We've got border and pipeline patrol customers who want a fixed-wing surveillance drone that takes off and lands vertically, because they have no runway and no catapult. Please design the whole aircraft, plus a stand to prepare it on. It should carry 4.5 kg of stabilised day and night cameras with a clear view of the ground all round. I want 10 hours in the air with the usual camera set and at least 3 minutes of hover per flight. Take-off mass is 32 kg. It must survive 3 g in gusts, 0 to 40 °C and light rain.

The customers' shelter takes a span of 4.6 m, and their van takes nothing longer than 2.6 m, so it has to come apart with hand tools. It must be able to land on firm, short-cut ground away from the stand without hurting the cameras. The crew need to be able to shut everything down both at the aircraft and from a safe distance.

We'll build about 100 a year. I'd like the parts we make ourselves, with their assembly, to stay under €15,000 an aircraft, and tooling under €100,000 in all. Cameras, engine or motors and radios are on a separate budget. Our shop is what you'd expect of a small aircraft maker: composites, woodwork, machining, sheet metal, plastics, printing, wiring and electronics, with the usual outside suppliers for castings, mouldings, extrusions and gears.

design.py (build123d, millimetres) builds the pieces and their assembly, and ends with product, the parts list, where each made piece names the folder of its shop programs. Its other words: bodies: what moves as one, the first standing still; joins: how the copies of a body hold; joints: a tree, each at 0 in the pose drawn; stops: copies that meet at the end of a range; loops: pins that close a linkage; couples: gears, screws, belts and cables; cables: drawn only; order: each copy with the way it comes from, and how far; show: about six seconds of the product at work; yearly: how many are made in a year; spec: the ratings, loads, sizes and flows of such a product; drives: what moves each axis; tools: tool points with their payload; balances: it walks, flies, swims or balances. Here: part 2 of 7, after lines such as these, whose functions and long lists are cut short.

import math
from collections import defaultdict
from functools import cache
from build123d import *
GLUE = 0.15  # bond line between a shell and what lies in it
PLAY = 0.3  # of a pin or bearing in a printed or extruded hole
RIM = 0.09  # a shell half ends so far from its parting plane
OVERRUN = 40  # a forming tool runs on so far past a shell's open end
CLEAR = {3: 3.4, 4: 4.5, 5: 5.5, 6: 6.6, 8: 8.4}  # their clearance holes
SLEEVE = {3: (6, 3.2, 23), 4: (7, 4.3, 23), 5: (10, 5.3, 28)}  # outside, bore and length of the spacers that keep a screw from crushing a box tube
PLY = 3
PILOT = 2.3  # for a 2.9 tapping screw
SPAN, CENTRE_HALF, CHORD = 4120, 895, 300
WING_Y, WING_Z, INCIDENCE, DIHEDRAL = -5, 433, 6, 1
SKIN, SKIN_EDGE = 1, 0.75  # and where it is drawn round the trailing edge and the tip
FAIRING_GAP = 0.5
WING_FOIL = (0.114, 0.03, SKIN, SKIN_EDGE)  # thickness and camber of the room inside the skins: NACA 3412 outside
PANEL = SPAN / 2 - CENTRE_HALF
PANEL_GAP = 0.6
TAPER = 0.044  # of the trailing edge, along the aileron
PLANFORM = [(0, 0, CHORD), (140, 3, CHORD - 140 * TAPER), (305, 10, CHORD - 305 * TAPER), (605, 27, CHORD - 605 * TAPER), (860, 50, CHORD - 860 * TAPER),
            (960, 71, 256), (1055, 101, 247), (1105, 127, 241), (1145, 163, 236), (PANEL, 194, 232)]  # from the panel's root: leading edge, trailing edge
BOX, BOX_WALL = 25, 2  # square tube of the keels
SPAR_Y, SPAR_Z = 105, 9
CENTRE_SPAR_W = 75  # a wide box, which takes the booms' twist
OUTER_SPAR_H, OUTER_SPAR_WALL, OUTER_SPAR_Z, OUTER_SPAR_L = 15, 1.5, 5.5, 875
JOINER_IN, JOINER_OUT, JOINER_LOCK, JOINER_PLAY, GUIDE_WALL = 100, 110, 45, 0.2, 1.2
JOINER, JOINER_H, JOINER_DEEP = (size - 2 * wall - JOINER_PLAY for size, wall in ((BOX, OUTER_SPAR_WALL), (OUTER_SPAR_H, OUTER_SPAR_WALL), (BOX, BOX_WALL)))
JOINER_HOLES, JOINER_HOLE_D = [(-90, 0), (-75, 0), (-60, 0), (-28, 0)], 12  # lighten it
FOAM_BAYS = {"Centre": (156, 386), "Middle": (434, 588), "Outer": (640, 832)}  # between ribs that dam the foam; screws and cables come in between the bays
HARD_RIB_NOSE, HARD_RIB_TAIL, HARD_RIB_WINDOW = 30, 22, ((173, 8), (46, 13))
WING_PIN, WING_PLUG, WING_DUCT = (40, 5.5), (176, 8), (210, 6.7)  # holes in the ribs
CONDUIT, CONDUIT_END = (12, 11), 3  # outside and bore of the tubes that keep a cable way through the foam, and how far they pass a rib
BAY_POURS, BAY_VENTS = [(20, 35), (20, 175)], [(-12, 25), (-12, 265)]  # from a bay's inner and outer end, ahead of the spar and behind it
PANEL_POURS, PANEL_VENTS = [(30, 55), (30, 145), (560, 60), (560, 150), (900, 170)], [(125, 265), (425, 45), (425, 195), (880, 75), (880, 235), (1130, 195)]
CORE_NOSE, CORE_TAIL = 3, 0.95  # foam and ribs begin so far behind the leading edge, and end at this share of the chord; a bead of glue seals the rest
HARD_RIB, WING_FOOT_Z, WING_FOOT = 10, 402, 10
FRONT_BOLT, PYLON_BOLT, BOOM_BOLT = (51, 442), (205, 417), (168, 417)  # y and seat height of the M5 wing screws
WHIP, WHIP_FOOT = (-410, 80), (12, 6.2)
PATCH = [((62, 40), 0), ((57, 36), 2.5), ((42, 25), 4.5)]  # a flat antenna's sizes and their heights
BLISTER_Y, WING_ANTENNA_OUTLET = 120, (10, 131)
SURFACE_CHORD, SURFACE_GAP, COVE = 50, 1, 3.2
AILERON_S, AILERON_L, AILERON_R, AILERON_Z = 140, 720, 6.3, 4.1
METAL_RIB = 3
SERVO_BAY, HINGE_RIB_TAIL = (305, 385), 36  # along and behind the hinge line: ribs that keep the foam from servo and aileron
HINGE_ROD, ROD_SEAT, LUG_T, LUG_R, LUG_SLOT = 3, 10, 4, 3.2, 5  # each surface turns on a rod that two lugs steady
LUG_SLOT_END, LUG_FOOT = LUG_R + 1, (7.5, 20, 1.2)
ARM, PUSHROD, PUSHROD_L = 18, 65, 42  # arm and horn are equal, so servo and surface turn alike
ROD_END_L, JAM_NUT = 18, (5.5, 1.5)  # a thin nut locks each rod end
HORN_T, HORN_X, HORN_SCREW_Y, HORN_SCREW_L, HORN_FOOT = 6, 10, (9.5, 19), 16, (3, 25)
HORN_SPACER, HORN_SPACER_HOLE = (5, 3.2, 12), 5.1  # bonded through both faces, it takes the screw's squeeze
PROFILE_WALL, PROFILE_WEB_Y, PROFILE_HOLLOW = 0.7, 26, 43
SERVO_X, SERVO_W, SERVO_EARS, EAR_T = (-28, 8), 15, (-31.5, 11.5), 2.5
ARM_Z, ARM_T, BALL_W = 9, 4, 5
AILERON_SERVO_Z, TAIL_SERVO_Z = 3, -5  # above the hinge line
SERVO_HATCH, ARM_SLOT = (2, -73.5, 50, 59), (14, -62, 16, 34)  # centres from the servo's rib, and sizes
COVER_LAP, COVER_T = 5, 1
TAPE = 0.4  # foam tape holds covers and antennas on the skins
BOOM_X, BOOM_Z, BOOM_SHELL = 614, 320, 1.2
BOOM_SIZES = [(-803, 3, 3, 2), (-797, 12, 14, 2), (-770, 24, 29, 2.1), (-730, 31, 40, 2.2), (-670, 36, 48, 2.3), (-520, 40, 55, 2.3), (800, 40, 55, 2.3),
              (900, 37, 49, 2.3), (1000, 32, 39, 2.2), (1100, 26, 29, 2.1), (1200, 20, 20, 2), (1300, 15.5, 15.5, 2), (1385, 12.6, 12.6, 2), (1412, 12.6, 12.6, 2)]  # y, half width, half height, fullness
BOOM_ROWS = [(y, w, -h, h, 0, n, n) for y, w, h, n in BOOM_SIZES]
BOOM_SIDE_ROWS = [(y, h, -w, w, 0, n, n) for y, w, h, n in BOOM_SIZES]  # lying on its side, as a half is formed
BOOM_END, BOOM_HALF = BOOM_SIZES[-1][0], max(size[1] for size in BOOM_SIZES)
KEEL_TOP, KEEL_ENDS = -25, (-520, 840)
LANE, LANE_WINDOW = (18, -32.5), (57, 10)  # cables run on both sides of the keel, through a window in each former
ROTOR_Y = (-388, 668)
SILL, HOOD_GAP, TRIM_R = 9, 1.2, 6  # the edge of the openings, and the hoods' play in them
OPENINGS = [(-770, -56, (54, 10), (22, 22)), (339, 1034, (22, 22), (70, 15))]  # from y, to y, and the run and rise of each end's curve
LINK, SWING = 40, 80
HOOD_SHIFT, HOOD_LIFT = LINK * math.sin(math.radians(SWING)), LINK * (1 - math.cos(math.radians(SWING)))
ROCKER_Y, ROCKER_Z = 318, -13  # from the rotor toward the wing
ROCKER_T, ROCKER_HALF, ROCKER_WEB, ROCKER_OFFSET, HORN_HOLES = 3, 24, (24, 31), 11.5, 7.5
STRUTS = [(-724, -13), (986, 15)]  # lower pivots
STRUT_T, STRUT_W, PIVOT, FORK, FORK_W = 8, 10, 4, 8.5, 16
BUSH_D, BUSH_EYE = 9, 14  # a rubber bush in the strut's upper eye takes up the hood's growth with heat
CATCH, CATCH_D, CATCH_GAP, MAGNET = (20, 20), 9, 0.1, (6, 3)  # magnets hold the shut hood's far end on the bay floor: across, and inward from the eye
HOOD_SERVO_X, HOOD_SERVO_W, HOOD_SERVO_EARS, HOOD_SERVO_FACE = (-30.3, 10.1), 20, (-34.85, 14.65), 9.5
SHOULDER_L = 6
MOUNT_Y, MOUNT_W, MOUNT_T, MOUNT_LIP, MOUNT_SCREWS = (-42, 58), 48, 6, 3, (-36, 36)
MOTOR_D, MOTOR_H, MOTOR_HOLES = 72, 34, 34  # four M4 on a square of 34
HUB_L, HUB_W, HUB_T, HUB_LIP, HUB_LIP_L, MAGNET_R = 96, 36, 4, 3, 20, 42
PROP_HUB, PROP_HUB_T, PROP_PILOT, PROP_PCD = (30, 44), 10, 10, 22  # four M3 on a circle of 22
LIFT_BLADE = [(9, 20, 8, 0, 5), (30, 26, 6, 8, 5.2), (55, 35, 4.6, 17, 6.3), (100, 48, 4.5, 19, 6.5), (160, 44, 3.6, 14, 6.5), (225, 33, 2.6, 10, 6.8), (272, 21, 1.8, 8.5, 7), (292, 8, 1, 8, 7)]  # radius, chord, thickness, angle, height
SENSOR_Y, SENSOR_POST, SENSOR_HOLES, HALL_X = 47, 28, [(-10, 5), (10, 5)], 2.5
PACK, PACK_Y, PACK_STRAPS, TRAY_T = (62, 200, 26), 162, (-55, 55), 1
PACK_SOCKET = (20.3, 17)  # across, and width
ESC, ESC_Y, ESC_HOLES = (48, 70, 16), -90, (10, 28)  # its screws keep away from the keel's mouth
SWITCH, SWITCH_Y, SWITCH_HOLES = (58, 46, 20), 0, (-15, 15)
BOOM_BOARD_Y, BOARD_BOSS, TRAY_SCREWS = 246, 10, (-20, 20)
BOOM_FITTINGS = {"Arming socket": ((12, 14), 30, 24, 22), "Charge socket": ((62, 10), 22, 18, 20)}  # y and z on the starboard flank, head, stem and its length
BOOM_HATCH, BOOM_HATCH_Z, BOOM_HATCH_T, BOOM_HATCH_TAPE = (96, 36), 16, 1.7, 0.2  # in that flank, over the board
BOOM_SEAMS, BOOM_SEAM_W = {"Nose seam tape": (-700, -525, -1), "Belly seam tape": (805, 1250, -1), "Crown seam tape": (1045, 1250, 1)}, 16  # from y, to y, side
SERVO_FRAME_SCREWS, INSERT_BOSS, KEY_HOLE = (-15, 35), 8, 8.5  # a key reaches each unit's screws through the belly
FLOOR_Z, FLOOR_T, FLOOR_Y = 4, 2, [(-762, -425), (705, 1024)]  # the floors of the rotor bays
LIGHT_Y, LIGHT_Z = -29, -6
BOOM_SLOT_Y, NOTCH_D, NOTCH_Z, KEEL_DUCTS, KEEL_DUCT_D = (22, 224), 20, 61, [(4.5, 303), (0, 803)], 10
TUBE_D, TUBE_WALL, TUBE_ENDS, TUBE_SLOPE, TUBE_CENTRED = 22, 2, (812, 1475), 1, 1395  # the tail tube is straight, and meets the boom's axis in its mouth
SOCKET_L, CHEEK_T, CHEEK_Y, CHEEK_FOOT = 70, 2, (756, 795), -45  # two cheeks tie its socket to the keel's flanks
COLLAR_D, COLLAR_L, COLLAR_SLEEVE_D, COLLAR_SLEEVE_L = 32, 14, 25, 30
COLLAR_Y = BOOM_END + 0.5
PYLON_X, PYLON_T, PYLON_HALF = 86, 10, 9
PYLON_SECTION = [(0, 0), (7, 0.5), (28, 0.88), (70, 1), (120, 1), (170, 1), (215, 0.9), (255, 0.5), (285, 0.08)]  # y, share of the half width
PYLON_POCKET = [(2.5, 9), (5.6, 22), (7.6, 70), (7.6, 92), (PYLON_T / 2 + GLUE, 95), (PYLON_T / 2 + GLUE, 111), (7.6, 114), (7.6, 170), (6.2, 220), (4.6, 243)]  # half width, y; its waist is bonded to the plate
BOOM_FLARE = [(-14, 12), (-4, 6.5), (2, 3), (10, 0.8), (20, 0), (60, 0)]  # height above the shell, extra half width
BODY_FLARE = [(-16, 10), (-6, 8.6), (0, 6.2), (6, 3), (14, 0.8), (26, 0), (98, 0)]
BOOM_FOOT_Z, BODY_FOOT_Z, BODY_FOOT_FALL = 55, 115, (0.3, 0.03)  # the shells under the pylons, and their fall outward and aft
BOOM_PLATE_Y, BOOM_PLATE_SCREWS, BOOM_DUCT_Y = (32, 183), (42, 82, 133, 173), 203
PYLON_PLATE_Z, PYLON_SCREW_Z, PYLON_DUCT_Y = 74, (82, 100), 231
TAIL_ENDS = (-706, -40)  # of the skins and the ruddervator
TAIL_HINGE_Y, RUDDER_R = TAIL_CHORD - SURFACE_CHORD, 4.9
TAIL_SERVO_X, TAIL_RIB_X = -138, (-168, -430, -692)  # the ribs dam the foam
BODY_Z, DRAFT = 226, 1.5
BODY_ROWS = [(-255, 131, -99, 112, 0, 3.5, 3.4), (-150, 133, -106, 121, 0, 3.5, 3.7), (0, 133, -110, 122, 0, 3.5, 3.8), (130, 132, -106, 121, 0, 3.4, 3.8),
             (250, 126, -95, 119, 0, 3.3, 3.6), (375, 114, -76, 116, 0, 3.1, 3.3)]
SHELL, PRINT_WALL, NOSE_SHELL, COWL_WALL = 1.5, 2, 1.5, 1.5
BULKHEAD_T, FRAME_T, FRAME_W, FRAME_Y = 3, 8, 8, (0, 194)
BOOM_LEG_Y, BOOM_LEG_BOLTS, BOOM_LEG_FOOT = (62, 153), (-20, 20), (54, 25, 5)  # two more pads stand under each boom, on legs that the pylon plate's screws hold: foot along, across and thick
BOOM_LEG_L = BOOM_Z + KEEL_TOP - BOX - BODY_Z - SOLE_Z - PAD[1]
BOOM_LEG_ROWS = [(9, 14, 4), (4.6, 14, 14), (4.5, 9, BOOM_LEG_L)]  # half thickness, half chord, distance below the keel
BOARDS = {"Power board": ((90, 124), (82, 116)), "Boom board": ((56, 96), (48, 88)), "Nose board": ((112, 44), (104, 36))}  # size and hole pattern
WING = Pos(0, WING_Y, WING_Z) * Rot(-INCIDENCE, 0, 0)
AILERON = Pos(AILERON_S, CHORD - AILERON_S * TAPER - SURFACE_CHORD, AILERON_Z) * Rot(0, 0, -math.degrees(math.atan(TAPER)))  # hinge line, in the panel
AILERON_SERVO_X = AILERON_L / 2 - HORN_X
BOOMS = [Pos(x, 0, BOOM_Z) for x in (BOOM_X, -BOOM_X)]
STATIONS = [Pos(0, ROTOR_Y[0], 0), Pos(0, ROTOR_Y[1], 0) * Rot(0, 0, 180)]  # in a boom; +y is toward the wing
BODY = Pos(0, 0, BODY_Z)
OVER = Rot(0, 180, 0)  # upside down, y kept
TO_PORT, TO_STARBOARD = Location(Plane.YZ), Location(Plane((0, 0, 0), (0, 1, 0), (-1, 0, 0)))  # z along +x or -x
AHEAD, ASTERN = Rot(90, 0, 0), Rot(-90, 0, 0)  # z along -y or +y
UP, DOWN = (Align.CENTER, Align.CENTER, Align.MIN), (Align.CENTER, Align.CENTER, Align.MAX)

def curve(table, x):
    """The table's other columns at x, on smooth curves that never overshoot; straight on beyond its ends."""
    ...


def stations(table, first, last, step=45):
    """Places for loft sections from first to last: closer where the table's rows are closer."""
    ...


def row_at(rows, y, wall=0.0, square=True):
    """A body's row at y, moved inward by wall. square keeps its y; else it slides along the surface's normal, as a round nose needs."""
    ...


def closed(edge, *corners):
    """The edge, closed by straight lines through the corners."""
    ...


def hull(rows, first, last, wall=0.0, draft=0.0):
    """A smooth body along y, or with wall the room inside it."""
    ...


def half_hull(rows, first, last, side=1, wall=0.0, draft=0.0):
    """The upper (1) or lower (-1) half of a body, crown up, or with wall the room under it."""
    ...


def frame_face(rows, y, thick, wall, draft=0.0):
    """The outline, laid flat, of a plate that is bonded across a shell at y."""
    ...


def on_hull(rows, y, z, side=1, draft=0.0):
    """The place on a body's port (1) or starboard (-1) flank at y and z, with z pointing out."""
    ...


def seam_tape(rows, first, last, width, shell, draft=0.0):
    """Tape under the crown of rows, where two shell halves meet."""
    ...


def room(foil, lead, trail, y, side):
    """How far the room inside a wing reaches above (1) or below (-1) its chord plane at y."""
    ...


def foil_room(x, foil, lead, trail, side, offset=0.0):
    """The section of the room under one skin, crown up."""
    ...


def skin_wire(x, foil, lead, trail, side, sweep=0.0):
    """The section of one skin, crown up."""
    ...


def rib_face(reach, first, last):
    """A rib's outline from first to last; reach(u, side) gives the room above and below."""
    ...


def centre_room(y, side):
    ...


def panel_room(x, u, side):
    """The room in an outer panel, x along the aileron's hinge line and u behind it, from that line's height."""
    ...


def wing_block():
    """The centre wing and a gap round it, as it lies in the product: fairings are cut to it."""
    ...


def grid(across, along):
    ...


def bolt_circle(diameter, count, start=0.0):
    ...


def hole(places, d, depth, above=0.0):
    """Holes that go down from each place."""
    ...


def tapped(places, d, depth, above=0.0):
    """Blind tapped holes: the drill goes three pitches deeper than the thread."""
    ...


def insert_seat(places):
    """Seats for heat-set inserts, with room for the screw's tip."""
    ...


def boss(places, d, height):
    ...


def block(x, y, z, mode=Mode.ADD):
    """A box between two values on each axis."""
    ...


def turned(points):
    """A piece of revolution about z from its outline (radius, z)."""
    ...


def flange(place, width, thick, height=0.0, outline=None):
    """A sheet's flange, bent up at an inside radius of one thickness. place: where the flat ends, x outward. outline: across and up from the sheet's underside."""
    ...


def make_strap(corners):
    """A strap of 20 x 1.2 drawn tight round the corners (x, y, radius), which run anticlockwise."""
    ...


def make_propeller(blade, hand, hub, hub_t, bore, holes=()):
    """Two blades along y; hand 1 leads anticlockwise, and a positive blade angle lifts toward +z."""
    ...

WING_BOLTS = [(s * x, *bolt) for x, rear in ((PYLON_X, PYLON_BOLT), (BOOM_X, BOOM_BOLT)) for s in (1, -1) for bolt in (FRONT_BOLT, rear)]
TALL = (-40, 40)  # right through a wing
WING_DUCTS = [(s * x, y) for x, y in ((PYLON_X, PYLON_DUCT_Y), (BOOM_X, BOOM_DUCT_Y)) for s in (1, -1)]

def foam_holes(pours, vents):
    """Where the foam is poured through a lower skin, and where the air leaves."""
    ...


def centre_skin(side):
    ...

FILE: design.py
def make_centre_upper_skin():
    with BuildPart() as skin:
        add(centre_skin(1))
        hole([WING.inverse() * Pos(x, y, WING_Z + 30) for x, y, _ in WING_BOLTS], 10, 45)
        hole([(*WING_ANTENNA_OUTLET, 35)], 10, 15)
    return skin.part


def make_centre_lower_skin():
    under = (WING * OVER).inverse()
    with BuildPart() as skin:
        add(centre_skin(-1))
        hole([under * Pos(x, y, WING_FOOT_Z - 10) * OVER for x, y, _ in WING_BOLTS], 16, 30)  # the hard ribs' feet
        hole([under * Pos(x, y, WING_FOOT_Z - 10) * OVER for x, y in WING_DUCTS], 13, 30)
        hole([(s * (CENTRE_HALF - JOINER_LOCK), SPAR_Y, 15) for s in (1, -1)], 11, 15)
        hole([(-WHIP[0], WHIP[1], 15)], 6.1, 15)
        foam_holes(*([(s * (bay[end] + x), y) for bay in FOAM_BAYS.values() for s in (1, -1) for x, y in holes] for end, holes in enumerate((BAY_POURS, BAY_VENTS))))
    return skin.part


@cache
def outer_skin(side):
    with BuildPart() as skin:
        add(Solid.make_loft([skin_wire(s, WING_FOIL, *curve(PLANFORM, s), side, curve(PLANFORM, s + 0.5)[0] - curve(PLANFORM, s - 0.5)[0]) for s in stations(PLANFORM, 0, PANEL)]))
        add(Solid.make_loft([foil_room(s, WING_FOIL, *curve(PLANFORM, s), side, SKIN / 2) for s in (PANEL - SKIN_EDGE, PANEL - 0.05)]))  # closes the tip
    return skin.part


def skin_windows(side):
    """What is routed out of an outer skin, in the plane of the aileron's hinge line"""
    reach = SURFACE_CHORD + 10
    notch = {"aileron notch": Pos(AILERON_L / 2, (reach - COVE) / 2) * RectangleRounded(AILERON_L + PLY, reach + COVE, 1.7)}
    return notch if side > 0 else {**notch, "servo hatch": Pos(AILERON_SERVO_X + SERVO_HATCH[0], SERVO_HATCH[1]) * RectangleRounded(*SERVO_HATCH[2:], 4)}


def make_outer_skin(side, hand):
    """The upper (1) or lower (-1) skin of the port (1) or starboard (-1) panel, crown up."""
    windows = skin_windows(side)
    with BuildPart() as skin:
        add(outer_skin(side))
        for window in windows.values():
            extrude(AILERON * window, 30, both=True, mode=Mode.SUBTRACT)
        if side < 0:
            foam_holes(PANEL_POURS, PANEL_VENTS)
        if side * hand < 0:
            mirror(about=Plane.YZ, mode=Mode.REPLACE)
    return skin.part


def box_tube(width, height, wall, first, last, corner=0.0):
    """A length of box tube along y."""
    with BuildSketch(Plane.XZ.offset(-first)) as section:
        RectangleRounded(width, height, corner) if corner else Rectangle(width, height)
        Rectangle(width - 2 * wall, height - 2 * wall, mode=Mode.SUBTRACT)
    extrude(section.sketch, last - first, dir=(0, 1, 0))


def sleeved(places, d, height):
    """Screw holes down through a box tube; the lower wall lets a spacer in."""
    hole([(x, y, height / 2) for x, y in places], CLEAR[d], height)
    hole([(x, y, 0) for x, y in places], SLEEVE[d][0] + 0.2, height / 2)


def make_centre_spar():
    with BuildPart() as spar:
        box_tube(CENTRE_SPAR_W, BOX, BOX_WALL, -CENTRE_HALF, CENTRE_HALF, BOX_WALL)
        hole([Pos(0, s * (CENTRE_HALF - JOINER_LOCK), -BOX / 2) * OVER for s in (1, -1)], CLEAR[5], 3)
    return spar.part


GUIDE_Y = ((JOINER + JOINER_PLAY) / 2, CENTRE_SPAR_W / 2 - BOX_WALL - GLUE)  # from the spar's middle


@cache
def make_joiner_guide():
    """Two are bonded in each end of the centre spar, and the joiner slides between them."""
    with BuildPart() as guide:
        box_tube(GUIDE_Y[1] - GUIDE_Y[0], BOX - 2 * (BOX_WALL + GLUE), GUIDE_WALL, -JOINER_IN / 2, JOINER_IN / 2)
        chamfer(guide.edges().filter_by(Axis.Z).filter_by(lambda edge: edge.length > JOINER_DEEP - 1), 0.6)
    return guide.part


@cache
def make_outer_spar():
    with BuildPart() as spar:
        box_tube(BOX, OUTER_SPAR_H, OUTER_SPAR_WALL, 0, OUTER_SPAR_L, OUTER_SPAR_WALL)
    return spar.part


@cache
def make_joiner():
    """Bonded in the outer spar, it slides into the centre spar; its kink gives the dihedral."""
    kink = Pos(PANEL_GAP, -SPAR_Z) * Rot(0, 0, DIHEDRAL) * Pos(0, OUTER_SPAR_Z)
    outer = [tuple((kink * Pos(x, y * JOINER_H / 2)).position)[:2] for x, y in ((-1, -1), (JOINER_OUT, -1), (JOINER_OUT, 1), (-1, 1))]
    with BuildPart() as joiner:
        with BuildSketch() as side:
            Polygon((-JOINER_IN, -JOINER_DEEP / 2), (-14, -JOINER_DEEP / 2), *outer, (-14, JOINER_DEEP / 2), (-JOINER_IN, JOINER_DEEP / 2), align=None)
            ends = side.vertices().sort_by(Axis.X)
            chamfer(ends[:2] + ends[-2:], 1)
            fillet(side.vertices().filter_by_position(Axis.X, -2, 1), 8)
        extrude(amount=JOINER / 2, both=True)
        hole([(x, y, JOINER / 2) for x, y in JOINER_HOLES], JOINER_HOLE_D, JOINER)
        tapped([Pos(-JOINER_LOCK, -JOINER_DEEP / 2, 0) * AHEAD], 5, 12)
    return joiner.part


CENTRE_SPAR, OUTER_SPAR = ((SPAR_Y, SPAR_Z), CENTRE_SPAR_W, BOX), ((SPAR_Y, OUTER_SPAR_Z), BOX, OUTER_SPAR_H)


def spar_hole(at, width, height):
    with Locations(at):
        RectangleRounded(width + 0.2, height + 0.2, OUTER_SPAR_WALL, mode=Mode.SUBTRACT)


CONDUIT_HOLE, END_HOLES = CONDUIT[0] + 0.2, ((WING_PIN, 6.2), (WING_PLUG, 10.1))


@cache
def make_wing_rib(spar=CENTRE_SPAR, holes=((WING_DUCT, CONDUIT_HOLE),), gap=0.0):
    """It fills the wing's section, so that it dams the foam."""
    with BuildPart() as rib:
        with BuildSketch():
            add(rib_face(lambda y, side: centre_room(y, side) - gap, CORE_NOSE, CORE_TAIL * CHORD))
            spar_hole(*spar)
            for at, d in holes:
                with Locations(at):
                    Circle(d / 2, mode=Mode.SUBTRACT)
        extrude(amount=PLY / 2, both=True)
    return rib.part


@cache
def make_root_rib():
    return make_wing_rib(OUTER_SPAR, END_HOLES, 0.02)


@cache
def make_hard_rib(rear):
    """Carries two wing screws; its feet pass the lower skin and stand on a pylon plate."""
    level = Rot(0, 0, INCIDENCE) * Pos(-WING_Y, -WING_Z)
    with BuildPart() as rib:
        with BuildSketch():
            add(rib_face(centre_room, HARD_RIB_NOSE, rear[0] + HARD_RIB_TAIL))
            for y, seat in (FRONT_BOLT, rear):
                with Locations(level * Pos(y, WING_FOOT_Z)):
                    Rectangle(WING_FOOT, 18, align=(Align.CENTER, Align.MIN))
                with Locations(level * Pos(y, seat)):
                    Rectangle(10, 40, align=(Align.CENTER, Align.MIN), mode=Mode.SUBTRACT)
            spar_hole(*CENTRE_SPAR)
            if rear == PYLON_BOLT:
                with Locations(HARD_RIB_WINDOW[0]):
                    SlotOverall(*HARD_RIB_WINDOW[1], mode=Mode.SUBTRACT)
        extrude(amount=HARD_RIB / 2, both=True)
        hole([level * Pos(y, seat) * ASTERN for y, seat in (FRONT_BOLT, rear)], CLEAR[5], 50)
    return rib.part


def servo_window(y, z):
    """Notch and tapped holes for a wing servo whose output lies at y, z; it drops out below."""
    with Locations((y + sum(SERVO_X) / 2, z + SERVO_W / 2 + 0.2)):
        Rectangle(SERVO_X[1] - SERVO_X[0] + 0.4, 2 * SERVO_W, align=(Align.CENTER, Align.MAX), mode=Mode.SUBTRACT)
    with Locations(*[(y + x, z) for x in SERVO_EARS]):
        Circle(1.5, mode=Mode.SUBTRACT)


WEB_Y = -10  # the web that closes the aileron's cove
PANEL_RIBS = {"inner hinge": -PLY / 2, "middle": SERVO_BAY[0], "servo": AILERON_SERVO_X - METAL_RIB / 2, "outer": SERVO_BAY[1], "outer hinge": AILERON_L + PLY / 2}
PANEL_CONDUIT_L, FOAM_SLOT = 442, (40, 9)  # the foam passes each hinge rib through a slot behind the spar


def on_panel_rib(kind, y, z):
    """Where a line along the panel passes a rib, from the hinge line."""
    return (y - (AILERON * Pos(PANEL_RIBS[kind], 0, 0)).position.Y) * math.hypot(1, TAPER), z - AILERON_Z


def foam_slot(kind, gap=0.0):
    with BuildSketch() as slot:
        with Locations(on_panel_rib(kind, SPAR_Y + BOX / 2 + 4 + FOAM_SLOT[0] / 2, OUTER_SPAR_Z)):
            SlotOverall(*(size - 2 * gap for size in FOAM_SLOT))
    return slot.sketch


@cache
def make_panel_rib(kind):
    """A rib square to the aileron's hinge line, which is its origin."""
    x, thick = PANEL_RIBS[kind], METAL_RIB if kind == "servo" else PLY
    nose = on_panel_rib(kind, curve(PLANFORM, (AILERON * Pos(x, 0, 0)).position.X)[0] + CORE_NOSE, 0)[0]
    with BuildPart() as rib:
        with BuildSketch():
            add(rib_face(lambda u, side: min(panel_room(x + s * thick / 2, u, side) for s in (-1, 1)), nose, HINGE_RIB_TAIL if "hinge" in kind else WEB_Y - PLY / 2))
            spar_hole(on_panel_rib(kind, SPAR_Y, OUTER_SPAR_Z), BOX + 0.2, OUTER_SPAR_H)
            if kind == "servo":
                servo_window(-PUSHROD, AILERON_SERVO_Z)
                with Locations(on_panel_rib(kind, SPAR_Y - 48, OUTER_SPAR_Z)):
                    SlotOverall(56, 15, mode=Mode.SUBTRACT)
            if x < AILERON_SERVO_X - METAL_RIB:
                with Locations(on_panel_rib(kind, *WING_PLUG)):
                    Circle(CONDUIT_HOLE / 2 + 0.1, mode=Mode.SUBTRACT)
            if "hinge" in kind:
                add(foam_slot(kind), mode=Mode.SUBTRACT)
                Circle((HINGE_ROD + 0.1) / 2, mode=Mode.SUBTRACT)
        extrude(amount=thick / 2, both=True)
    return rib.part


@cache
def make_cove_web():
    with BuildPart() as web:
        with BuildSketch():
            along = [AILERON_L * k / 6 for k in range(7)]
            Polygon(*[(x, side * (panel_room(x, WEB_Y + PLY / 2, side) - GLUE)) for side in (-1, 1) for x in along[::-side]], align=None)
        extrude(amount=PLY / 2, both=True)
    return web.part


def core_section(x, foil, lead, trail):
    """The foam's outline across x."""
    return rib_face(lambda y, side: room(foil, lead, trail, y, side), lead + CORE_NOSE, lead + CORE_TAIL * (trail - lead)).moved(Pos(x, 0, 0) * TO_PORT)


@cache
def make_centre_core(bay):
    """Rigid foam, poured between two ribs of the closed wing in its jig: it backs the skins and their seams and bonds them to the spar"""
    first, last = FOAM_BAYS[bay]
    with BuildPart() as core:
        with BuildSketch():
            add(rib_face(centre_room, CORE_NOSE, CORE_TAIL * CHORD))
            spar_hole(*CENTRE_SPAR)
            with Locations(WING_DUCT):
                Circle(CONDUIT_HOLE / 2, mode=Mode.SUBTRACT)
        extrude(amount=(last - first - PLY) / 2, both=True)
    return core.part


def conduit_length(bay):
    return FOAM_BAYS[bay][1] - FOAM_BAYS[bay][0] + 2 * CONDUIT_END


@cache
def make_panel_core(hand, tip):
    """The foam in the port (1) or starboard (-1) panel: from the root to the servo's bay (0), or from there to the tip (1). The spar's end is taped shut"""
    rib, dam, outward = ("inner hinge", "outer hinge")[tip], SERVO_BAY[tip], 2 * tip - 1
    ends, across = (AILERON_S + dam - 15, PANEL - 10) if tip else (PLY, AILERON_S + dam + 5), (-CHORD, CHORD)
    with BuildPart() as core:
        if hand < 0:
            add(make_panel_core(1, tip))
            mirror(about=Plane.YZ, mode=Mode.REPLACE)
        else:
            add(Solid.make_loft([core_section(s, WING_FOIL, *curve(PLANFORM, s)).outer_wire() for s in stations(PLANFORM, *ends)]))
            with Locations(AILERON):
                block((dam + outward * (PLY / 2 + 0.02), dam - outward * 40), across, TALL, Mode.SUBTRACT)
                block((PANEL_RIBS[rib] - PLY / 2 - 0.02, PANEL_RIBS[rib] + PLY / 2 + 0.02), across, TALL, Mode.SUBTRACT)
                block((-PLY / 2, AILERON_L + PLY / 2), (WEB_Y - PLY / 2 - GLUE, CHORD), TALL, Mode.SUBTRACT)
            extrude(AILERON * Pos(PANEL_RIBS[rib], 0, 0) * TO_PORT * foam_slot(rib, GLUE), PLY, both=True)
            block((0, OUTER_SPAR_L), (SPAR_Y - BOX / 2, SPAR_Y + BOX / 2), (OUTER_SPAR_Z - OUTER_SPAR_H / 2, OUTER_SPAR_Z + OUTER_SPAR_H / 2), Mode.SUBTRACT)
            hole([AILERON * Pos(-PLY - 3, 0, 0) * TO_STARBOARD], HINGE_ROD + PLAY, AILERON_L + 2 * PLY + 6)
            if not tip:
                hole([Pos(0, *WING_PIN) * TO_STARBOARD], 7, 10)
                hole([Pos(0, *WING_PLUG) * TO_STARBOARD], CONDUIT_HOLE, ends[1])
    return core.part


def cover_place(lift=0.0):
    """Under the servo's hatch, tangent to the lower skin; from the hinge line, in the face of the servo's rib."""
    def under(dx, dy):
        return Vector(SERVO_HATCH[0] + dx, SERVO_HATCH[1] + dy, -panel_room(AILERON_SERVO_X + SERVO_HATCH[0] + dx, SERVO_HATCH[1] + dy, -1) - SKIN - TAPE - COVER_T / 2)
    along = under(1, 0) - under(-1, 0)
    return Location(Plane(under(0, 0), along, along.cross(under(0, 1) - under(0, -1)))) * Pos(0, 0, lift)


def cover_outline():
    RectangleRounded(SERVO_HATCH[2] + 2 * COVER_LAP, SERVO_HATCH[3] + 2 * COVER_LAP, 4 + COVER_LAP)


@cache
def make_cover_tape():
    with BuildPart() as tape:
        with BuildSketch():
            cover_outline()
            RectangleRounded(*SERVO_HATCH[2:], 4, mode=Mode.SUBTRACT)
        extrude(amount=TAPE / 2, both=True)
    return tape.part


@cache
def make_servo_cover():
    with BuildPart() as cover:
        with BuildSketch():
            cover_outline()
            with Locations((ARM_SLOT[0] - SERVO_HATCH[0], ARM_SLOT[1] - SERVO_HATCH[1])):
                RectangleRounded(*ARM_SLOT[2:], 4, mode=Mode.SUBTRACT)
        extrude(amount=COVER_T / 2, both=True)
    return cover.part


def make_wing_socket():
    with BuildPart() as part:
        turned([(0, -22), (4, -22), (4, -14), (5, -14), (5, 0), (3.2, 0), (3.2, -9), (0, -9)])
    return part.part


def make_wing_plug():
    with BuildPart() as part:
        turned([(0, -8), (2.6, -8), (3, -7.4), (3, 1), (4.95, 1), (4.95, 14), (4, 14), (4, 22), (0, 22)])
    return part.part


def make_whip_antenna():
    with BuildPart() as whip:
        turned([(0, -4), (3, -4), (3, 0), (6, 0), (6, 2), (2.5, 9), (1.2, 9), (1.2, 50), (3, 52), (3, 57), (0, 58)])
    return whip.part


def make_patch_antenna():
    with BuildPart() as antenna:
        for size, z in PATCH:
            with BuildSketch(Plane.XY.offset(z)):
                RectangleRounded(*size, 0.4 * size[1])
        loft()
    return antenna.part


def make_antenna_tape():
    size = PATCH[0][0]
    with BuildPart() as tape:
        with BuildSketch():
            RectangleRounded(*size, 0.4 * size[1])
            RectangleRounded(size[0] - 2 * COVER_LAP, size[1] - 2 * COVER_LAP, 0.4 * size[1] - COVER_LAP, mode=Mode.SUBTRACT)
        extrude(amount=TAPE)
    return tape.part


# ---------------------------------------------------------------- Control surfaces

def wedge(radius, drop, side, y):
    """The height of a control surface's upper (1) or lower (-1) face, y behind its hinge."""
    tip = (SURFACE_CHORD, side * 0.8 - drop)
    angle = math.atan2(tip[1], tip[0]) - side * math.asin(radius / math.hypot(*tip))
    return tip[1] + (y - tip[0]) * math.tan(angle)


def surface_section(radius, drop):
    """A round nose and a wedge, in thin-walled cells; the hinge is at the origin and the trailing edge lower by drop."""
    with BuildSketch() as section:
        touch = [radius * math.sin(math.atan(abs(wedge(radius, drop, side, 1) - wedge(radius, drop, side, 0)))) for side in (1, -1)]
        upper, lower = ((y, wedge(radius, drop, side, y)) for y, side in zip(touch, (1, -1)))
        with BuildLine():
            ThreePointArc(upper, (-radius, 0), lower)
            Polyline(lower, (SURFACE_CHORD, -0.8 - drop), (SURFACE_CHORD, 0.8 - drop), upper)
        make_face()
    with BuildSketch() as cells:
        add(section.sketch)
        offset(amount=-PROFILE_WALL)
        split(bisect_by=Plane.YZ.offset(PROFILE_HOLLOW), keep=Keep.BOTTOM)
        with Locations((0, 0), (PROFILE_WEB_Y, 0)):
            Rectangle(PROFILE_WALL, 4 * radius, mode=Mode.SUBTRACT)
        with Locations((-radius, 0)):
            Rectangle(2 * radius, PROFILE_WALL, mode=Mode.SUBTRACT)
        Circle((HINGE_ROD + PLAY) / 2 + PROFILE_WALL, mode=Mode.SUBTRACT)
    with BuildSketch() as profile:
        add(section.sketch)
        add(cells.sketch, mode=Mode.SUBTRACT)
        Circle((HINGE_ROD + PLAY) / 2, mode=Mode.SUBTRACT)
    return profile.sketch


def horn_seats(radius, drop):
    """The seats of the horn's two screws, square to the upper face."""
    fall = wedge(radius, drop, 1, 1) - wedge(radius, drop, 1, 0)
    return [Pos(y, wedge(radius, drop, 1, y), 0) * Rot(0, 0, math.degrees(math.atan(fall))) * ASTERN for y in HORN_SCREW_Y]


def lug_places(length):
    return -length / 6, length / 6


@cache
def make_surface(radius, drop, length, horn):
    with BuildPart() as surface:
        extrude(surface_section(radius, drop), length / 2, both=True)
        for z in lug_places(length):
            block((-2 * radius, LUG_SLOT_END), (-2 * radius, 2 * radius), (z - LUG_SLOT / 2, z + LUG_SLOT / 2), Mode.SUBTRACT)
        hole([Pos(0, 0, horn) * seat for seat in horn_seats(radius, drop)], HORN_SPACER_HOLE, 3 * radius, 1)
    return surface.part


@cache
def make_hinge_lug():
    """Its foot is bonded to the web ahead of the hinge."""
    (high, long, thick), web = LUG_FOOT, WEB_Y + PLY / 2 + GLUE
    with BuildPart() as lug:
        block((web, web + thick), (-high / 2, high / 2), (-long / 2, long / 2))
        block((web, 0), (-LUG_T / 2, LUG_T / 2), (-LUG_T / 2, LUG_T / 2))
        Cylinder(LUG_R, LUG_T)
        Hole((HINGE_ROD + PLAY) / 2)
    return lug.part


AILERON_SPAN = AILERON_L - 2 * SURFACE_GAP
AILERON_ROD_L, TAIL_ROD_L = AILERON_L + 2 * PLY + 4, TAIL_ENDS[1] - TAIL_ENDS[0] + 2 * ROD_SEAT
RUDDER_L = TAIL_ENDS[1] - TAIL_ENDS[0] - 2 * SURFACE_GAP
RUDDER_HORN = TAIL_SERVO_X + HORN_X - sum(TAIL_ENDS) / 2


def make_aileron():
    return make_surface(AILERON_R, AILERON_Z, AILERON_SPAN, 0)


def make_ruddervator(hand):
    return make_surface(RUDDER_R, 0, RUDDER_L, hand * RUDDER_HORN)


@cache
def make_horn(radius, drop):
    with BuildPart() as horn:
        with BuildSketch():
            Polygon(*[(y, wedge(radius, drop, -1, y)) for y in HORN_FOOT[::-1]], (2, -radius - 2), (-4, -ARM + 2), (-4, -ARM - 4), (4, -ARM - 4), (20, -ARM), (HORN_FOOT[1], -ARM / 2), align=None)
            fillet(vertices().group_by(Axis.Y)[0], 3)
        extrude(amount=HORN_T / 2, both=True)
        hole([(0, -ARM, HORN_T / 2)], 3, HORN_T)
        feet = [seat * Pos(0, 0, -HORN_SPACER[2]) for seat in horn_seats(radius, drop)]
        with Locations(*feet):
            Box(HORN_SPACER[0] + PLAY, 2 * HORN_T, HORN_SPACER[2], align=UP, mode=Mode.SUBTRACT)
        tapped(feet, 3, HORN_SCREW_L - HORN_SPACER[2] + 1)
    return horn.part


@cache
def make_servo_case(ends, width, ears, down, up):
    """Its ears lie on z = 0, its output on the z axis."""
    with BuildPart() as case:
        block(ends, (-width / 2, width / 2), (-down, up))
        fillet(case.edges().filter_by(Axis.Z), 1.5)
        block((ears[0] - 3.5, ears[1] + 3.5), (1.5 - width / 2, width / 2 - 1.5), (0, EAR_T))
        hole([(x, 0, EAR_T) for x in ears], CLEAR[3], EAR_T)
        hole([(0, 0, up)], 6.06, 7)
    return case.part


@cache
def make_servo_arm():
    with BuildPart() as output:
        with BuildSketch(Plane.XY.offset(ARM_Z)):
            with Locations((ARM / 2, 0)):
                SlotCenterToCenter(ARM, 8)
        extrude(amount=ARM_T)
        boss([(0, 0, 1)], 6, ARM_Z - 1)
        hole([(0, 0, ARM_Z + ARM_T), (ARM, 0, ARM_Z + ARM_T)], 3, 6)
    return output.part


@cache
def make_rod_end():
    with BuildPart() as eye:
        Cylinder(4.5, 3.6)
        with Locations(Pos(4, 0, 0) * TO_PORT):
            Cylinder(2.4, 14, align=UP)
        Sphere(3.33, mode=Mode.SUBTRACT)
        hole([Pos(ROD_END_L, 0, 0) * TO_PORT], 3, 9)
    return eye.part


@cache
def make_rod_end_ball():
    with BuildPart() as ball:
        Sphere(3.3)
        Box(8, 8, BALL_W, mode=Mode.INTERSECT)
        Hole(1.52)
    return ball.part


# ---------------------------------------------------------------- Pylons

BOOM_FOOT, BODY_FOOT = Pos(0, 0, BOOM_FOOT_Z), Pos(PYLON_X, 0, BODY_FOOT_Z)

def pylon_section(extra, z, fall):
    """A pylon's outline at height z, flared by extra."""
    length = PYLON_SECTION[-1][0]
    flank = [((PYLON_HALF + extra) * share, y + 0.8 * extra * (2 * y / length - 1)) for y, share in PYLON_SECTION]
    points = [Vector(x, y, z - fall[0] * x - fall[1] * y) for x, y in flank[:0:-1] + [(-x, y) for x, y in flank]]
    run = [0, 30, 70, 115, 165, 215, 257, 279, 289]
    return closed(Edge.make_spline(points, parameters=run + [2 * run[-1] - u for u in run[-2::-1]]))


@cache
def make_fairing(on_boom, hand=1):
    """A hollow fairing between a shell and the wing."""
    flare, fall, foot, frame = (BOOM_FLARE, (0, 0), BOOM_FOOT, BOOMS[0]) if on_boom else (BODY_FLARE, BODY_FOOT_FALL, BODY_FOOT, BODY)
    shell = hull(BOOM_ROWS, -40, 330, -FAIRING_GAP) if on_boom else hull(BODY_ROWS, -40, 330, -FAIRING_GAP, DRAFT)
    with BuildPart() as fairing:
        add(Solid.make_loft([pylon_section(curve(flare, z)[0], z, fall) for z in stations(flare, flare[0][0], flare[-1][0], 12)]))
        split(bisect_by=Plane((frame * foot).inverse() * WING * Pos(0, 0, 0.5)), keep=Keep.BOTTOM)
        add(wing_block().moved((frame * foot).inverse()), mode=Mode.SUBTRACT)
        add(shell.moved(foot.inverse()), mode=Mode.SUBTRACT)
        with BuildSketch():
            Polygon(*PYLON_POCKET, *[(-x, y) for x, y in PYLON_POCKET[::-1]], align=None)
        extrude(amount=110, both=True, mode=Mode.SUBTRACT)
        if hand < 0:
            mirror(about=Plane.YZ, mode=Mode.REPLACE)
    return fairing.part


def pylon_plate(outline, bolts, windows):
    """A plate in y and z, tapped from above for the wing screws."""
    with BuildSketch() as side:
        Polygon(*outline, align=None)
        for (y0, y1), (z0, z1) in windows:
            with Locations(((y0 + y1) / 2, (z0 + z1) / 2)):
                RectangleRounded(y1 - y0, z1 - z0, 10, mode=Mode.SUBTRACT)
    extrude(side.sketch, PYLON_T / 2, both=True)
    tapped([Pos(y, max(z for _, z in outline), 0) * ASTERN for y, _ in bolts], 5, 12)


@cache
def make_boom_plate():
    (first, last), top = BOOM_PLATE_Y, WING_FOOT_Z - BOOM_Z
    with BuildPart() as plate:
        pylon_plate([(first, KEEL_TOP), (last, KEEL_TOP), (last, top), (first, top)], (FRONT_BOLT, BOOM_BOLT), [((46, 102), (-8, 62)), ((113, 169), (-8, 62))])
        tapped([Pos(y, KEEL_TOP, 0) * AHEAD for y in BOOM_PLATE_SCREWS], 4, 12)
    return plate.part


@cache
def make_boom_leg():
    """A faired leg, z down: its foot lies under the keel, and a landing pad is screwed into its end."""
    length, width, thick = BOOM_LEG_FOOT
    with BuildPart() as leg:
        with BuildSketch():
            RectangleRounded(width, length, 3)
        extrude(amount=thick)
        for across, along, z in BOOM_LEG_ROWS:
            with BuildSketch(Plane.XY.offset(z)):
                Ellipse(across, along)
        loft(ruled=True)
        hole([(0, y, thick) for y in BOOM_LEG_BOLTS], CLEAR[4], thick)
        tapped([(0, 0, BOOM_LEG_L)], 5, PAD_TAPPED)
    return leg.part


PYLON_PLATE_Y, PYLON_MAST_Y, STRAP_BAR = (FRAME_Y[0] + FRAME_T / 2, FRAME_Y[1] - FRAME_T / 2), (23, 219), 12


@cache
def make_pylon_plate():
    (first, last), (lead, trail), top, bar = PYLON_PLATE_Y, PYLON_MAST_Y, WING_FOOT_Z - BODY_Z, PYLON_PLATE_Z + STRAP_BAR
    with BuildPart() as plate:
        pylon_plate([(first, PYLON_PLATE_Z), (last, PYLON_PLATE_Z), (last, 118), (trail, 140), (trail, top), (lead, top), (lead, 108), (first, 108)],
                    (FRONT_BOLT, PYLON_BOLT), [((38, 93), (bar, 157)), ((103, 175), (bar, 162))])
        tapped([Pos(y, z, 0) * way for y, way in zip(PYLON_PLATE_Y, (TO_STARBOARD, TO_PORT)) for z in PYLON_SCREW_Z], 4, 10)
    return plate.part


# ---------------------------------------------------------------- Booms

def opening(end, inset=0.0):
    """A hood's opening as seen from the side, in y and z."""
    first, last, front, rear = OPENINGS[end]
    with BuildSketch() as side:
        with BuildLine():
            Line((first + front[0], SILL), (last - rear[0], SILL))
            TangentArc((first + front[0], SILL), (first, SILL + front[1]), tangent=(-1, 0))
            TangentArc((last - rear[0], SILL), (last, SILL + rear[1]), tangent=(1, 0))
            Polyline((first, SILL + front[1]), (first, 70), (last, 70), (last, SILL + rear[1]))
        make_face()
        fillet(side.vertices().sort_by_distance(((first, SILL + front[1], 0), (last, SILL + rear[1], 0))[end])[0], TRIM_R)
        if inset:
            offset(amount=-inset)
    return side.sketch


def keel_holes(stations):
    """y and size of the screws that hold each rotor's mount, controller and hood drive on a keel."""
    at_rotors = [(y, 4) for y in MOUNT_SCREWS] + [(ESC_Y + y, 3) for y in ESC_HOLES] + [(ROCKER_Y + y, 3) for y in SERVO_FRAME_SCREWS]
    return [((station * Pos(0, y, 0)).position.Y, d) for station in stations for y, d in at_rotors]


UNIT_SCREWS = keel_holes(STATIONS) + [(SWITCH_Y + y, 3) for y in SWITCH_HOLES] + [(BOOM_BOARD_Y + y, 3) for y in TRAY_SCREWS]
BOOM_BELLY = max(size[2] for size in BOOM_SIZES)


def boom_tool():
    return half_hull(BOOM_SIDE_ROWS, BOOM_SIZES[0][0], BOOM_END + OVERRUN, 1, BOOM_SHELL)


BOOM_SIDE = Plane((0, 0, 0), (0, 1, 0), (0, 0, 1))  # y and z of the boom, on a half that lies crown up


def boom_fitting_place(name):
    return on_hull(BOOM_ROWS, *BOOM_FITTINGS[name][0], -1)


def boom_hatch(lap=0.0):
    """The opening over the board as seen from the side, in y and z."""
    return Pos(BOOM_BOARD_Y, BOOM_HATCH_Z) * RectangleRounded(BOOM_HATCH[0] + 2 * lap, BOOM_HATCH[1] + 2 * lap, 8 + lap, mode=Mode.PRIVATE)


@cache
def boom_half():
    with BuildPart() as half:
        add(half_hull(BOOM_SIDE_ROWS, BOOM_SIZES[0][0], BOOM_END))
        split(bisect_by=Plane.XY.offset(RIM + 0.01), keep=Keep.TOP)  # the rim is sanded flat
        add(boom_tool(), mode=Mode.SUBTRACT)
        for end in (0, 1):
            extrude(BOOM_SIDE * opening(end), 50, both=True, mode=Mode.SUBTRACT)
        with BuildSketch(BOOM_SIDE):
            with Locations((sum(BOOM_SLOT_Y) / 2, NOTCH_Z)):
                SlotOverall(BOOM_SLOT_Y[1] - BOOM_SLOT_Y[0], NOTCH_D)
        extrude(amount=PYLON_T / 2 + GLUE, mode=Mode.SUBTRACT)
        with BuildSketch(BOOM_SIDE):  # the legs' feet
            with Locations(*[(y, -BOOM_BELLY) for y in BOOM_LEG_Y]):
                RectangleRounded(BOOM_LEG_FOOT[0] + 1, 14, 3)
        extrude(amount=(BOOM_LEG_FOOT[1] + 1) / 2, mode=Mode.SUBTRACT)
        hole([(-LIGHT_Z, LIGHT_Y, 45)], 4, 10)  # for the light; a vent on the inboard side
        hole([Pos(BOOM_BELLY, y, 0) * Rot(0, 90, 0) for y, _ in UNIT_SCREWS], KEY_HOLE, 4, 1)
    return half.part


@cache
def make_boom_half(hand):
    """The half whose crown points to port (1) or starboard (-1), crown up."""
    hatch = BOOM_SIDE * boom_hatch()
    with BuildPart() as half:
        add(boom_half())
        if hand < 0:
            extrude(hatch, 50, both=True, mode=Mode.SUBTRACT)
            mirror(about=Plane.YZ, mode=Mode.REPLACE)
            for name, (_, _, stem, _) in BOOM_FITTINGS.items():
                hole([Rot(0, 90, 0) * boom_fitting_place(name)], stem + 0.2, 5, 2)
    return half.part


@cache
def make_boom_hatch():
    """As it lies on the boom."""
    outline, first, last = Plane.YZ * boom_hatch(COVER_LAP), BOOM_BOARD_Y - BOOM_HATCH[0], BOOM_BOARD_Y + BOOM_HATCH[0]
    with BuildPart() as cover:
        add(hull(BOOM_ROWS, first, last, -BOOM_HATCH_TAPE - BOOM_HATCH_T))
        extrude(outline, 50, dir=(-1, 0, 0), mode=Mode.INTERSECT)
        add(hull(BOOM_ROWS, first, last, -BOOM_HATCH_TAPE), mode=Mode.SUBTRACT)
    return cover.part


@cache
def make_boom_tape(name):
    return seam_tape(BOOM_ROWS, *BOOM_SEAMS[name][:2], BOOM_SEAM_W, BOOM_SHELL)


def hood_tool(end):
    return half_hull(BOOM_ROWS, max(OPENINGS[end][0] - OVERRUN, BOOM_SIZES[0][0]), OPENINGS[end][1] + OVERRUN, 1, BOOM_SHELL)


@cache
def make_hood(end):
    """The front (0) or rear (1) hood, as it lies shut on its boom."""
    with BuildPart() as hood:
        add(half_hull(BOOM_ROWS, OPENINGS[end][0] - 5, OPENINGS[end][1] + 5))
        add(hood_tool(end), mode=Mode.SUBTRACT)
        extrude(Plane.YZ * opening(end, HOOD_GAP), 50, both=True, mode=Mode.INTERSECT)
    return hood.part


@cache
def make_keel():
    with BuildPart() as keel:
        box_tube(BOX, BOX, BOX_WALL, *KEEL_ENDS, BOX_WALL)
        for y, d in UNIT_SCREWS + [(y, 4) for y in BOOM_PLATE_SCREWS]:
            sleeved([(0, y)], d, BOX)
        hole([(x, y, BOX / 2) for x, y in KEEL_DUCTS], KEEL_DUCT_D, 3)
    return keel.part


LOCK_Y = COLLAR_Y + COLLAR_L / 2


def on_tube(y):
    """A place on the tail tube's axis, with y along it."""
    return Pos(0, TUBE_CENTRED, 0) * Rot(TUBE_SLOPE, 0, 0) * Pos(0, y - TUBE_CENTRED, 0)


@cache
def make_tail_tube():
    with BuildPart() as tube:
        Cylinder(TUBE_D / 2, TUBE_ENDS[1] - TUBE_ENDS[0], align=UP)
        Hole(TUBE_D / 2 - TUBE_WALL)
        hole([Pos(0, TUBE_D / 2, LOCK_Y - TUBE_ENDS[0]) * ASTERN], 4.2, 4, 1)
    return tube.part


@cache
def make_tail_socket():
    """The tail tube is bonded in it."""
    with BuildPart() as seat:
        Box(BOX, BOX, SOCKET_L, align=UP)
        Hole(TUBE_D / 2 + GLUE)
    return seat.part


@cache
def make_tail_cheek():
    """In y and z of the boom; one is bonded to each flank of keel and socket."""
    socket = [tuple((on_tube(TUBE_ENDS[0] + y) * Pos(0, 0, z * BOX / 2)).position)[1:] for y, z in ((SOCKET_L, -1), (SOCKET_L, 1), (0, 1))]
    with BuildPart() as cheek:
        with BuildSketch() as side:
            Polygon((CHEEK_Y[0], CHEEK_FOOT), (KEEL_ENDS[1], CHEEK_FOOT), *socket, (CHEEK_Y[1], KEEL_TOP - 1), (CHEEK_Y[0], KEEL_TOP - 1), align=None)
            fillet(side.vertices(), 4)
        extrude(amount=CHEEK_T / 2, both=True)
    return cheek.part


@cache
def make_former():
    with BuildPart() as former:
        with BuildSketch():
            add(frame_face(BOOM_ROWS, 0, PLY, BOOM_SHELL))
            split(bisect_by=Plane.ZX.offset(KEEL_TOP + 6), keep=Keep.BOTTOM)
            with Locations((0, KEEL_TOP + 0.1)):
                Rectangle(BOX + 0.2, 40, align=(Align.CENTER, Align.MAX), mode=Mode.SUBTRACT)
            with Locations((0, LANE[1])):
                SlotOverall(*LANE_WINDOW, mode=Mode.SUBTRACT)
        extrude(amount=PLY / 2, both=True)
    return former.part


def catches(end):
    """Where a shut hood's magnets meet the floor's."""
    inward = 1 - 2 * end
    return [(s * CATCH[0], STRUTS[end][0] + inward * (CATCH[1] - HOOD_SHIFT)) for s in (1, -1)]


@cache
def make_bay_floor(end):
    """It closes the boom's section beyond the motor; the strut swings in its slot, and the controller breathes through its vents."""
    (first, last), outward = FLOOR_Y[end], 2 * end - 1
    flank = []
    for y in stations(BOOM_ROWS, first, last):
        _, half, _, top, _, _, n = row_at(BOOM_ROWS, y, BOOM_SHELL + GLUE)
        flank.append((half * (1 - ((FLOOR_Z + FLOOR_T) / top) ** n) ** (1 / n), y))
    with BuildPart() as floor:
        with BuildSketch():
            with BuildLine():
                sides = [Spline(*[(s * x, y) for x, y in flank]) for s in (1, -1)]
                for k in (0, 1):
                    Line(sides[0] @ k, sides[1] @ k)
            make_face()
            with Locations((0, STRUTS[end][0] + outward * 36)):
                RectangleRounded(FORK_W + 14, 100, 2, mode=Mode.SUBTRACT)
            with Locations(*catches(end)):
                Circle(MAGNET[0] / 2 + 0.05, mode=Mode.SUBTRACT)
            with Locations((0, ROTOR_Y[end] - outward * ESC_Y)):
                with GridLocations(0, 14, 1, 5):
                    SlotOverall(40, 5, mode=Mode.SUBTRACT)
        extrude(amount=FLOOR_T, dir=(0, 0, 1))
    return floor.part


SENSOR_SCREWS = [(x, SENSOR_Y + y) for x, y in SENSOR_HOLES]
MOUNT_TONGUE, MOUNT_BORE, MOUNT_GROOVE = 32, 20, BOX + 0.2


def mount_outline():
    with BuildSketch() as outline:
        Rectangle(MOUNT_W, MOUNT_W)
        with Locations((0, sum(MOUNT_Y) / 2)):
            Rectangle(MOUNT_TONGUE, MOUNT_Y[1] - MOUNT_Y[0])
        fillet(outline.vertices().filter_by(lambda v: abs(v.X) > 20 or abs(v.Y) > 30), 3)
        fillet(outline.vertices().filter_by(lambda v: abs(v.X) < 17 and abs(v.Y) < 30), 4.5)
    return outline.sketch


@cache
def make_motor_mount():
    """Its groove sits over the keel."""
    with BuildPart() as mount:
        extrude(Pos(0, 0, -MOUNT_LIP) * mount_outline(), MOUNT_LIP + MOUNT_T, dir=(0, 0, 1))
        block((-MOUNT_GROOVE / 2, MOUNT_GROOVE / 2), MOUNT_Y, (-MOUNT_LIP, 0), Mode.SUBTRACT)
        for places, d in (([(0, 0)], MOUNT_BORE), (grid(MOTOR_HOLES, MOTOR_HOLES), CLEAR[4]), ([(0, y) for y in MOUNT_SCREWS], 4), (SENSOR_SCREWS, 3)):
            hole([(x, y, MOUNT_T) for x, y in places], d, MOUNT_T + MOUNT_LIP)
    return mount.part


@cache
def make_motor_base():
    with BuildPart() as base:
        r = MOTOR_D / 2
        turned([(5.03, 0), (r - 3, 0), (r - 3, 6), (22, 6), (22, 9), (r - 4, 9), (r - 4, 21), (12, 21), (12, 23), (5.03, 23)])
        hole([Pos(x, y, 0) * OVER for x, y in grid(MOTOR_HOLES, MOTOR_HOLES)], 4, 6)
    return base.part


@cache
def make_motor_bell():
    with BuildPart() as bell:
        r = MOTOR_D / 2
        turned([(0, 1), (5, 1), (5, 23), (r - 6, 23), (r - 3.5, 22), (r - 3.5, 7), (r, 7), (r, MOTOR_H - 4), (r - 5, MOTOR_H), (PROP_PILOT / 2 - 0.02, MOTOR_H), (PROP_PILOT / 2 - 0.02, MOTOR_H + 10), (0, MOTOR_H + 10)])
        hole([(x, y, MOTOR_H) for x, y in bolt_circle(PROP_PCD, 4, 45)], 3, 6.6)
        hole([(x, y, MOTOR_H) for x, y in bolt_circle(44, 8, 22.5)], 8, 8)
    return bell.part


def hub_outline():
    with BuildSketch() as outline:
        Polygon(*[(s * x, s * y) for s in (1, -1) for x, y in ((7, -HUB_L / 2), (HUB_W / 2, -14), (HUB_W / 2, 14), (7, HUB_L / 2))], align=None)
        fillet(outline.vertices(), 6)
    return outline.sketch


HUB_HOLES = [([(0, 0)], PROP_PILOT), (bolt_circle(PROP_PCD, 4, 45), CLEAR[3]), ([(0, -MAGNET_R), (0, MAGNET_R)], 6.1)]
HUB_CHANNEL = PROP_HUB[0] + 0.2


@cache
def make_index_hub():
    """Its channel sets the propeller in line with the two magnets."""
    with BuildPart() as hub:
        extrude(hub_outline(), HUB_T, dir=(0, 0, 1))
        for side in (1, -1):
            block((side * HUB_CHANNEL / 2, side * HUB_W / 2), (-HUB_LIP_L / 2, HUB_LIP_L / 2), (HUB_T, HUB_T + HUB_LIP))
        for places, d in HUB_HOLES:
            hole([(x, y, HUB_T) for x, y in places], d, HUB_T)
    return hub.part


@cache
def make_lift_propeller(hand):
    return make_propeller(LIFT_BLADE, hand, PROP_HUB, PROP_HUB_T, PROP_PILOT, bolt_circle(PROP_PCD, 4, 45))


@cache
def make_pack():
    with BuildPart() as pack:
        Box(*PACK, align=UP)
        fillet(pack.edges().filter_by(Axis.Y), 3)
        for x in (-PACK_SOCKET[0], PACK_SOCKET[0]):  # keyed sockets for the power and sense plugs
            block((x - PACK_SOCKET[1] / 2, x + PACK_SOCKET[1] / 2), (PACK[1] / 2 - 2, PACK[1] / 2), (2, 12), Mode.SUBTRACT)
    return pack.part


TRAY_HALF, TRAY_H = PACK[0] / 2 + 0.2 + TRAY_T, 12


@cache
def make_pack_tray():
    with BuildPart() as tray:
        with BuildSketch():
            Rectangle(2 * TRAY_HALF - 4 * TRAY_T, PACK[1])
            with GridLocations(0, 62, 1, 3):
                RectangleRounded(12, 40, 5, mode=Mode.SUBTRACT)
        extrude(amount=TRAY_T)
        for turn in (0, 180):
            flange(Rot(0, 0, turn) * Pos(TRAY_HALF - 2 * TRAY_T, 0, 0), PACK[1], TRAY_T, TRAY_H)
    return tray.part


@cache
def make_pack_strap():
    side = [(BOX / 2 - BOX_WALL, BOX_WALL - BOX, BOX_WALL + 0.02), (TRAY_HALF - 2 * TRAY_T, 2 * TRAY_T, 2 * TRAY_T), (TRAY_HALF - 0.5, TRAY_H - 0.2, 0.55), (PACK[0] / 2 - 3, TRAY_T + PACK[2] - 3, 3)]
    return make_strap(side + [(-x, y, r) for x, y, r in side[::-1]])


@cache
def make_board_tray():
    size, holes = BOARDS["Boom board"]
    with BuildPart() as tray:
        with BuildSketch():
            RectangleRounded(*size, 4)
        extrude(amount=PRINT_WALL)
        boss(grid(*holes), 7, BOARD_BOSS)
        hole([(x, y, BOARD_BOSS) for x, y in grid(*holes)], PILOT, BOARD_BOSS)
        boss([(0, y) for y in TRAY_SCREWS], INSERT_BOSS, INSERT_BOSS)
        insert_seat([Pos(0, y, 0) * OVER for y in TRAY_SCREWS])
    return tray.part


def make_light():
    with BuildPart() as light:
        for size, z in (((40, 20), 0), ((37, 18), 5), ((22, 10), 11)):
            with BuildSketch(Plane.XY.offset(z)):
                Ellipse(size[0] / 2, size[1] / 2)
        loft()
        Cylinder(1.95, 4, align=DOWN)
    return light.part



HOOD_SERVO = Location(Plane((HOOD_SERVO_FACE, 0, 0), (0, -1, 0), (1, 0, 0)))  # from the rocker's pivot
HORN_FACE = ROCKER_HALF - HOOD_SERVO_FACE


@cache
def make_servo_frame():
    floor = KEEL_TOP - ROCKER_Z
    with BuildPart() as frame:
        block((0.3 - ROCKER_HALF, BOX / 2), (-19.5, 39.5), (floor, -HOOD_SERVO_W / 2 - 0.2))
        for y in ((-19.5, -HOOD_SERVO_X[1] - 0.2), (0.2 - HOOD_SERVO_X[0], 39.5)):
            block((HOOD_SERVO_FACE - 8, HOOD_SERVO_FACE), y, (floor, 6))
        block((0.3 - ROCKER_HALF, -18.5), (-7, 7), (floor, 6))
        boss([(0, y, floor) for y in SERVO_FRAME_SCREWS], INSERT_BOSS, INSERT_BOSS)
        insert_seat([Pos(0, y, floor) * OVER for y in SERVO_FRAME_SCREWS])
        hole([HOOD_SERVO * Pos(x, 0, 0) for x in HOOD_SERVO_EARS], PILOT, 8)
        hole([Pos(-ROCKER_HALF, 0, 0) * TO_STARBOARD], PIVOT + PLAY, 5.5)
    return frame.part


def make_hood_servo():
    return make_servo_case(HOOD_SERVO_X, HOOD_SERVO_W, HOOD_SERVO_EARS, 27.5, 10)


@cache
def make_servo_disc():
    with BuildPart() as disc:
        turned([(0, 3), (3, 3), (3, HORN_FACE - 3.6), (10.5, HORN_FACE - 3.6), (10.5, HORN_FACE), (0, HORN_FACE)])
        hole([(0, y, HORN_FACE) for y in (-HORN_HOLES, HORN_HOLES)], 3, 4)
    return disc.part


@cache
def make_rocker():
    """Two cheeks that straddle the servo and the parked blade; y runs along the link."""
    flat, mid, web = ROCKER_HALF - ROCKER_T, sum(ROCKER_WEB) / 2, ROCKER_WEB[1] - ROCKER_WEB[0]
    with BuildSketch() as cheek:
        with Locations(((LINK - HORN_HOLES) / 2 - mid, ROCKER_OFFSET)):
            SlotCenterToCenter(LINK + HORN_HOLES, 10)
        with Locations((0, 2 * ROCKER_T)):
            Rectangle(web, ROCKER_OFFSET - 2 * ROCKER_T, align=(Align.CENTER, Align.MIN))
    with BuildPart() as rocker:
        block((0, flat), ROCKER_WEB, (0, ROCKER_T))
        flange(Pos(flat, mid, 0), web, ROCKER_T, outline=cheek.face())
        for y, d in ((0, PIVOT + 0.1), (-HORN_HOLES, CLEAR[3]), (HORN_HOLES, CLEAR[3]), (LINK, 3)):
            hole([Pos(ROCKER_HALF + ROCKER_T, y, ROCKER_OFFSET) * TO_PORT], d, ROCKER_T)
        mirror(about=Plane.YZ)
    return rocker.part


SHUT_EYE = LINK - HOOD_LIFT  # above the lower pivot


@cache
def make_hood_yoke():
    """The hood's rib at its driven end, from its eyes."""
    inner, outer, eye = ROCKER_HALF + ROCKER_T + PLAY, ROCKER_HALF + ROCKER_T + SHOULDER_L - PLAY, ROCKER_Z + SHUT_EYE
    with BuildPart() as yoke:
        with BuildSketch(Plane.XZ):
            add(Pos(0, -eye) * frame_face(BOOM_ROWS, 0, PLY, BOOM_SHELL))
            Rectangle(2 * outer, 140, mode=Mode.INTERSECT)
            RectangleRounded(2 * inner, 2 * (46 - eye), 22, mode=Mode.SUBTRACT)
        extrude(amount=5, both=True)
        with BuildSketch(Plane.YZ):
            with Locations((0, 40)):
                SlotCenterToCenter(80, 10, 90)
            Circle((PIVOT + PLAY) / 2, mode=Mode.SUBTRACT)
        extrude(amount=40, both=True, mode=Mode.INTERSECT)
    return yoke.part


@cache
def make_strut():
    with BuildPart() as strut:
        with BuildSketch() as side:
            with Locations((0, LINK / 2)):
                SlotCenterToCenter(LINK, STRUT_W, 90)
            with Locations((0, LINK)):
                Circle(BUSH_EYE / 2)
            fillet(side.vertices().filter_by_position(Axis.Y, LINK / 2, LINK - 1), 3)
        extrude(amount=STRUT_T / 2, both=True)
        for y, d in ((0, PIVOT + 0.1), (LINK, BUSH_D)):
            hole([(0, y, STRUT_T / 2)], d, STRUT_T)
    return strut.part
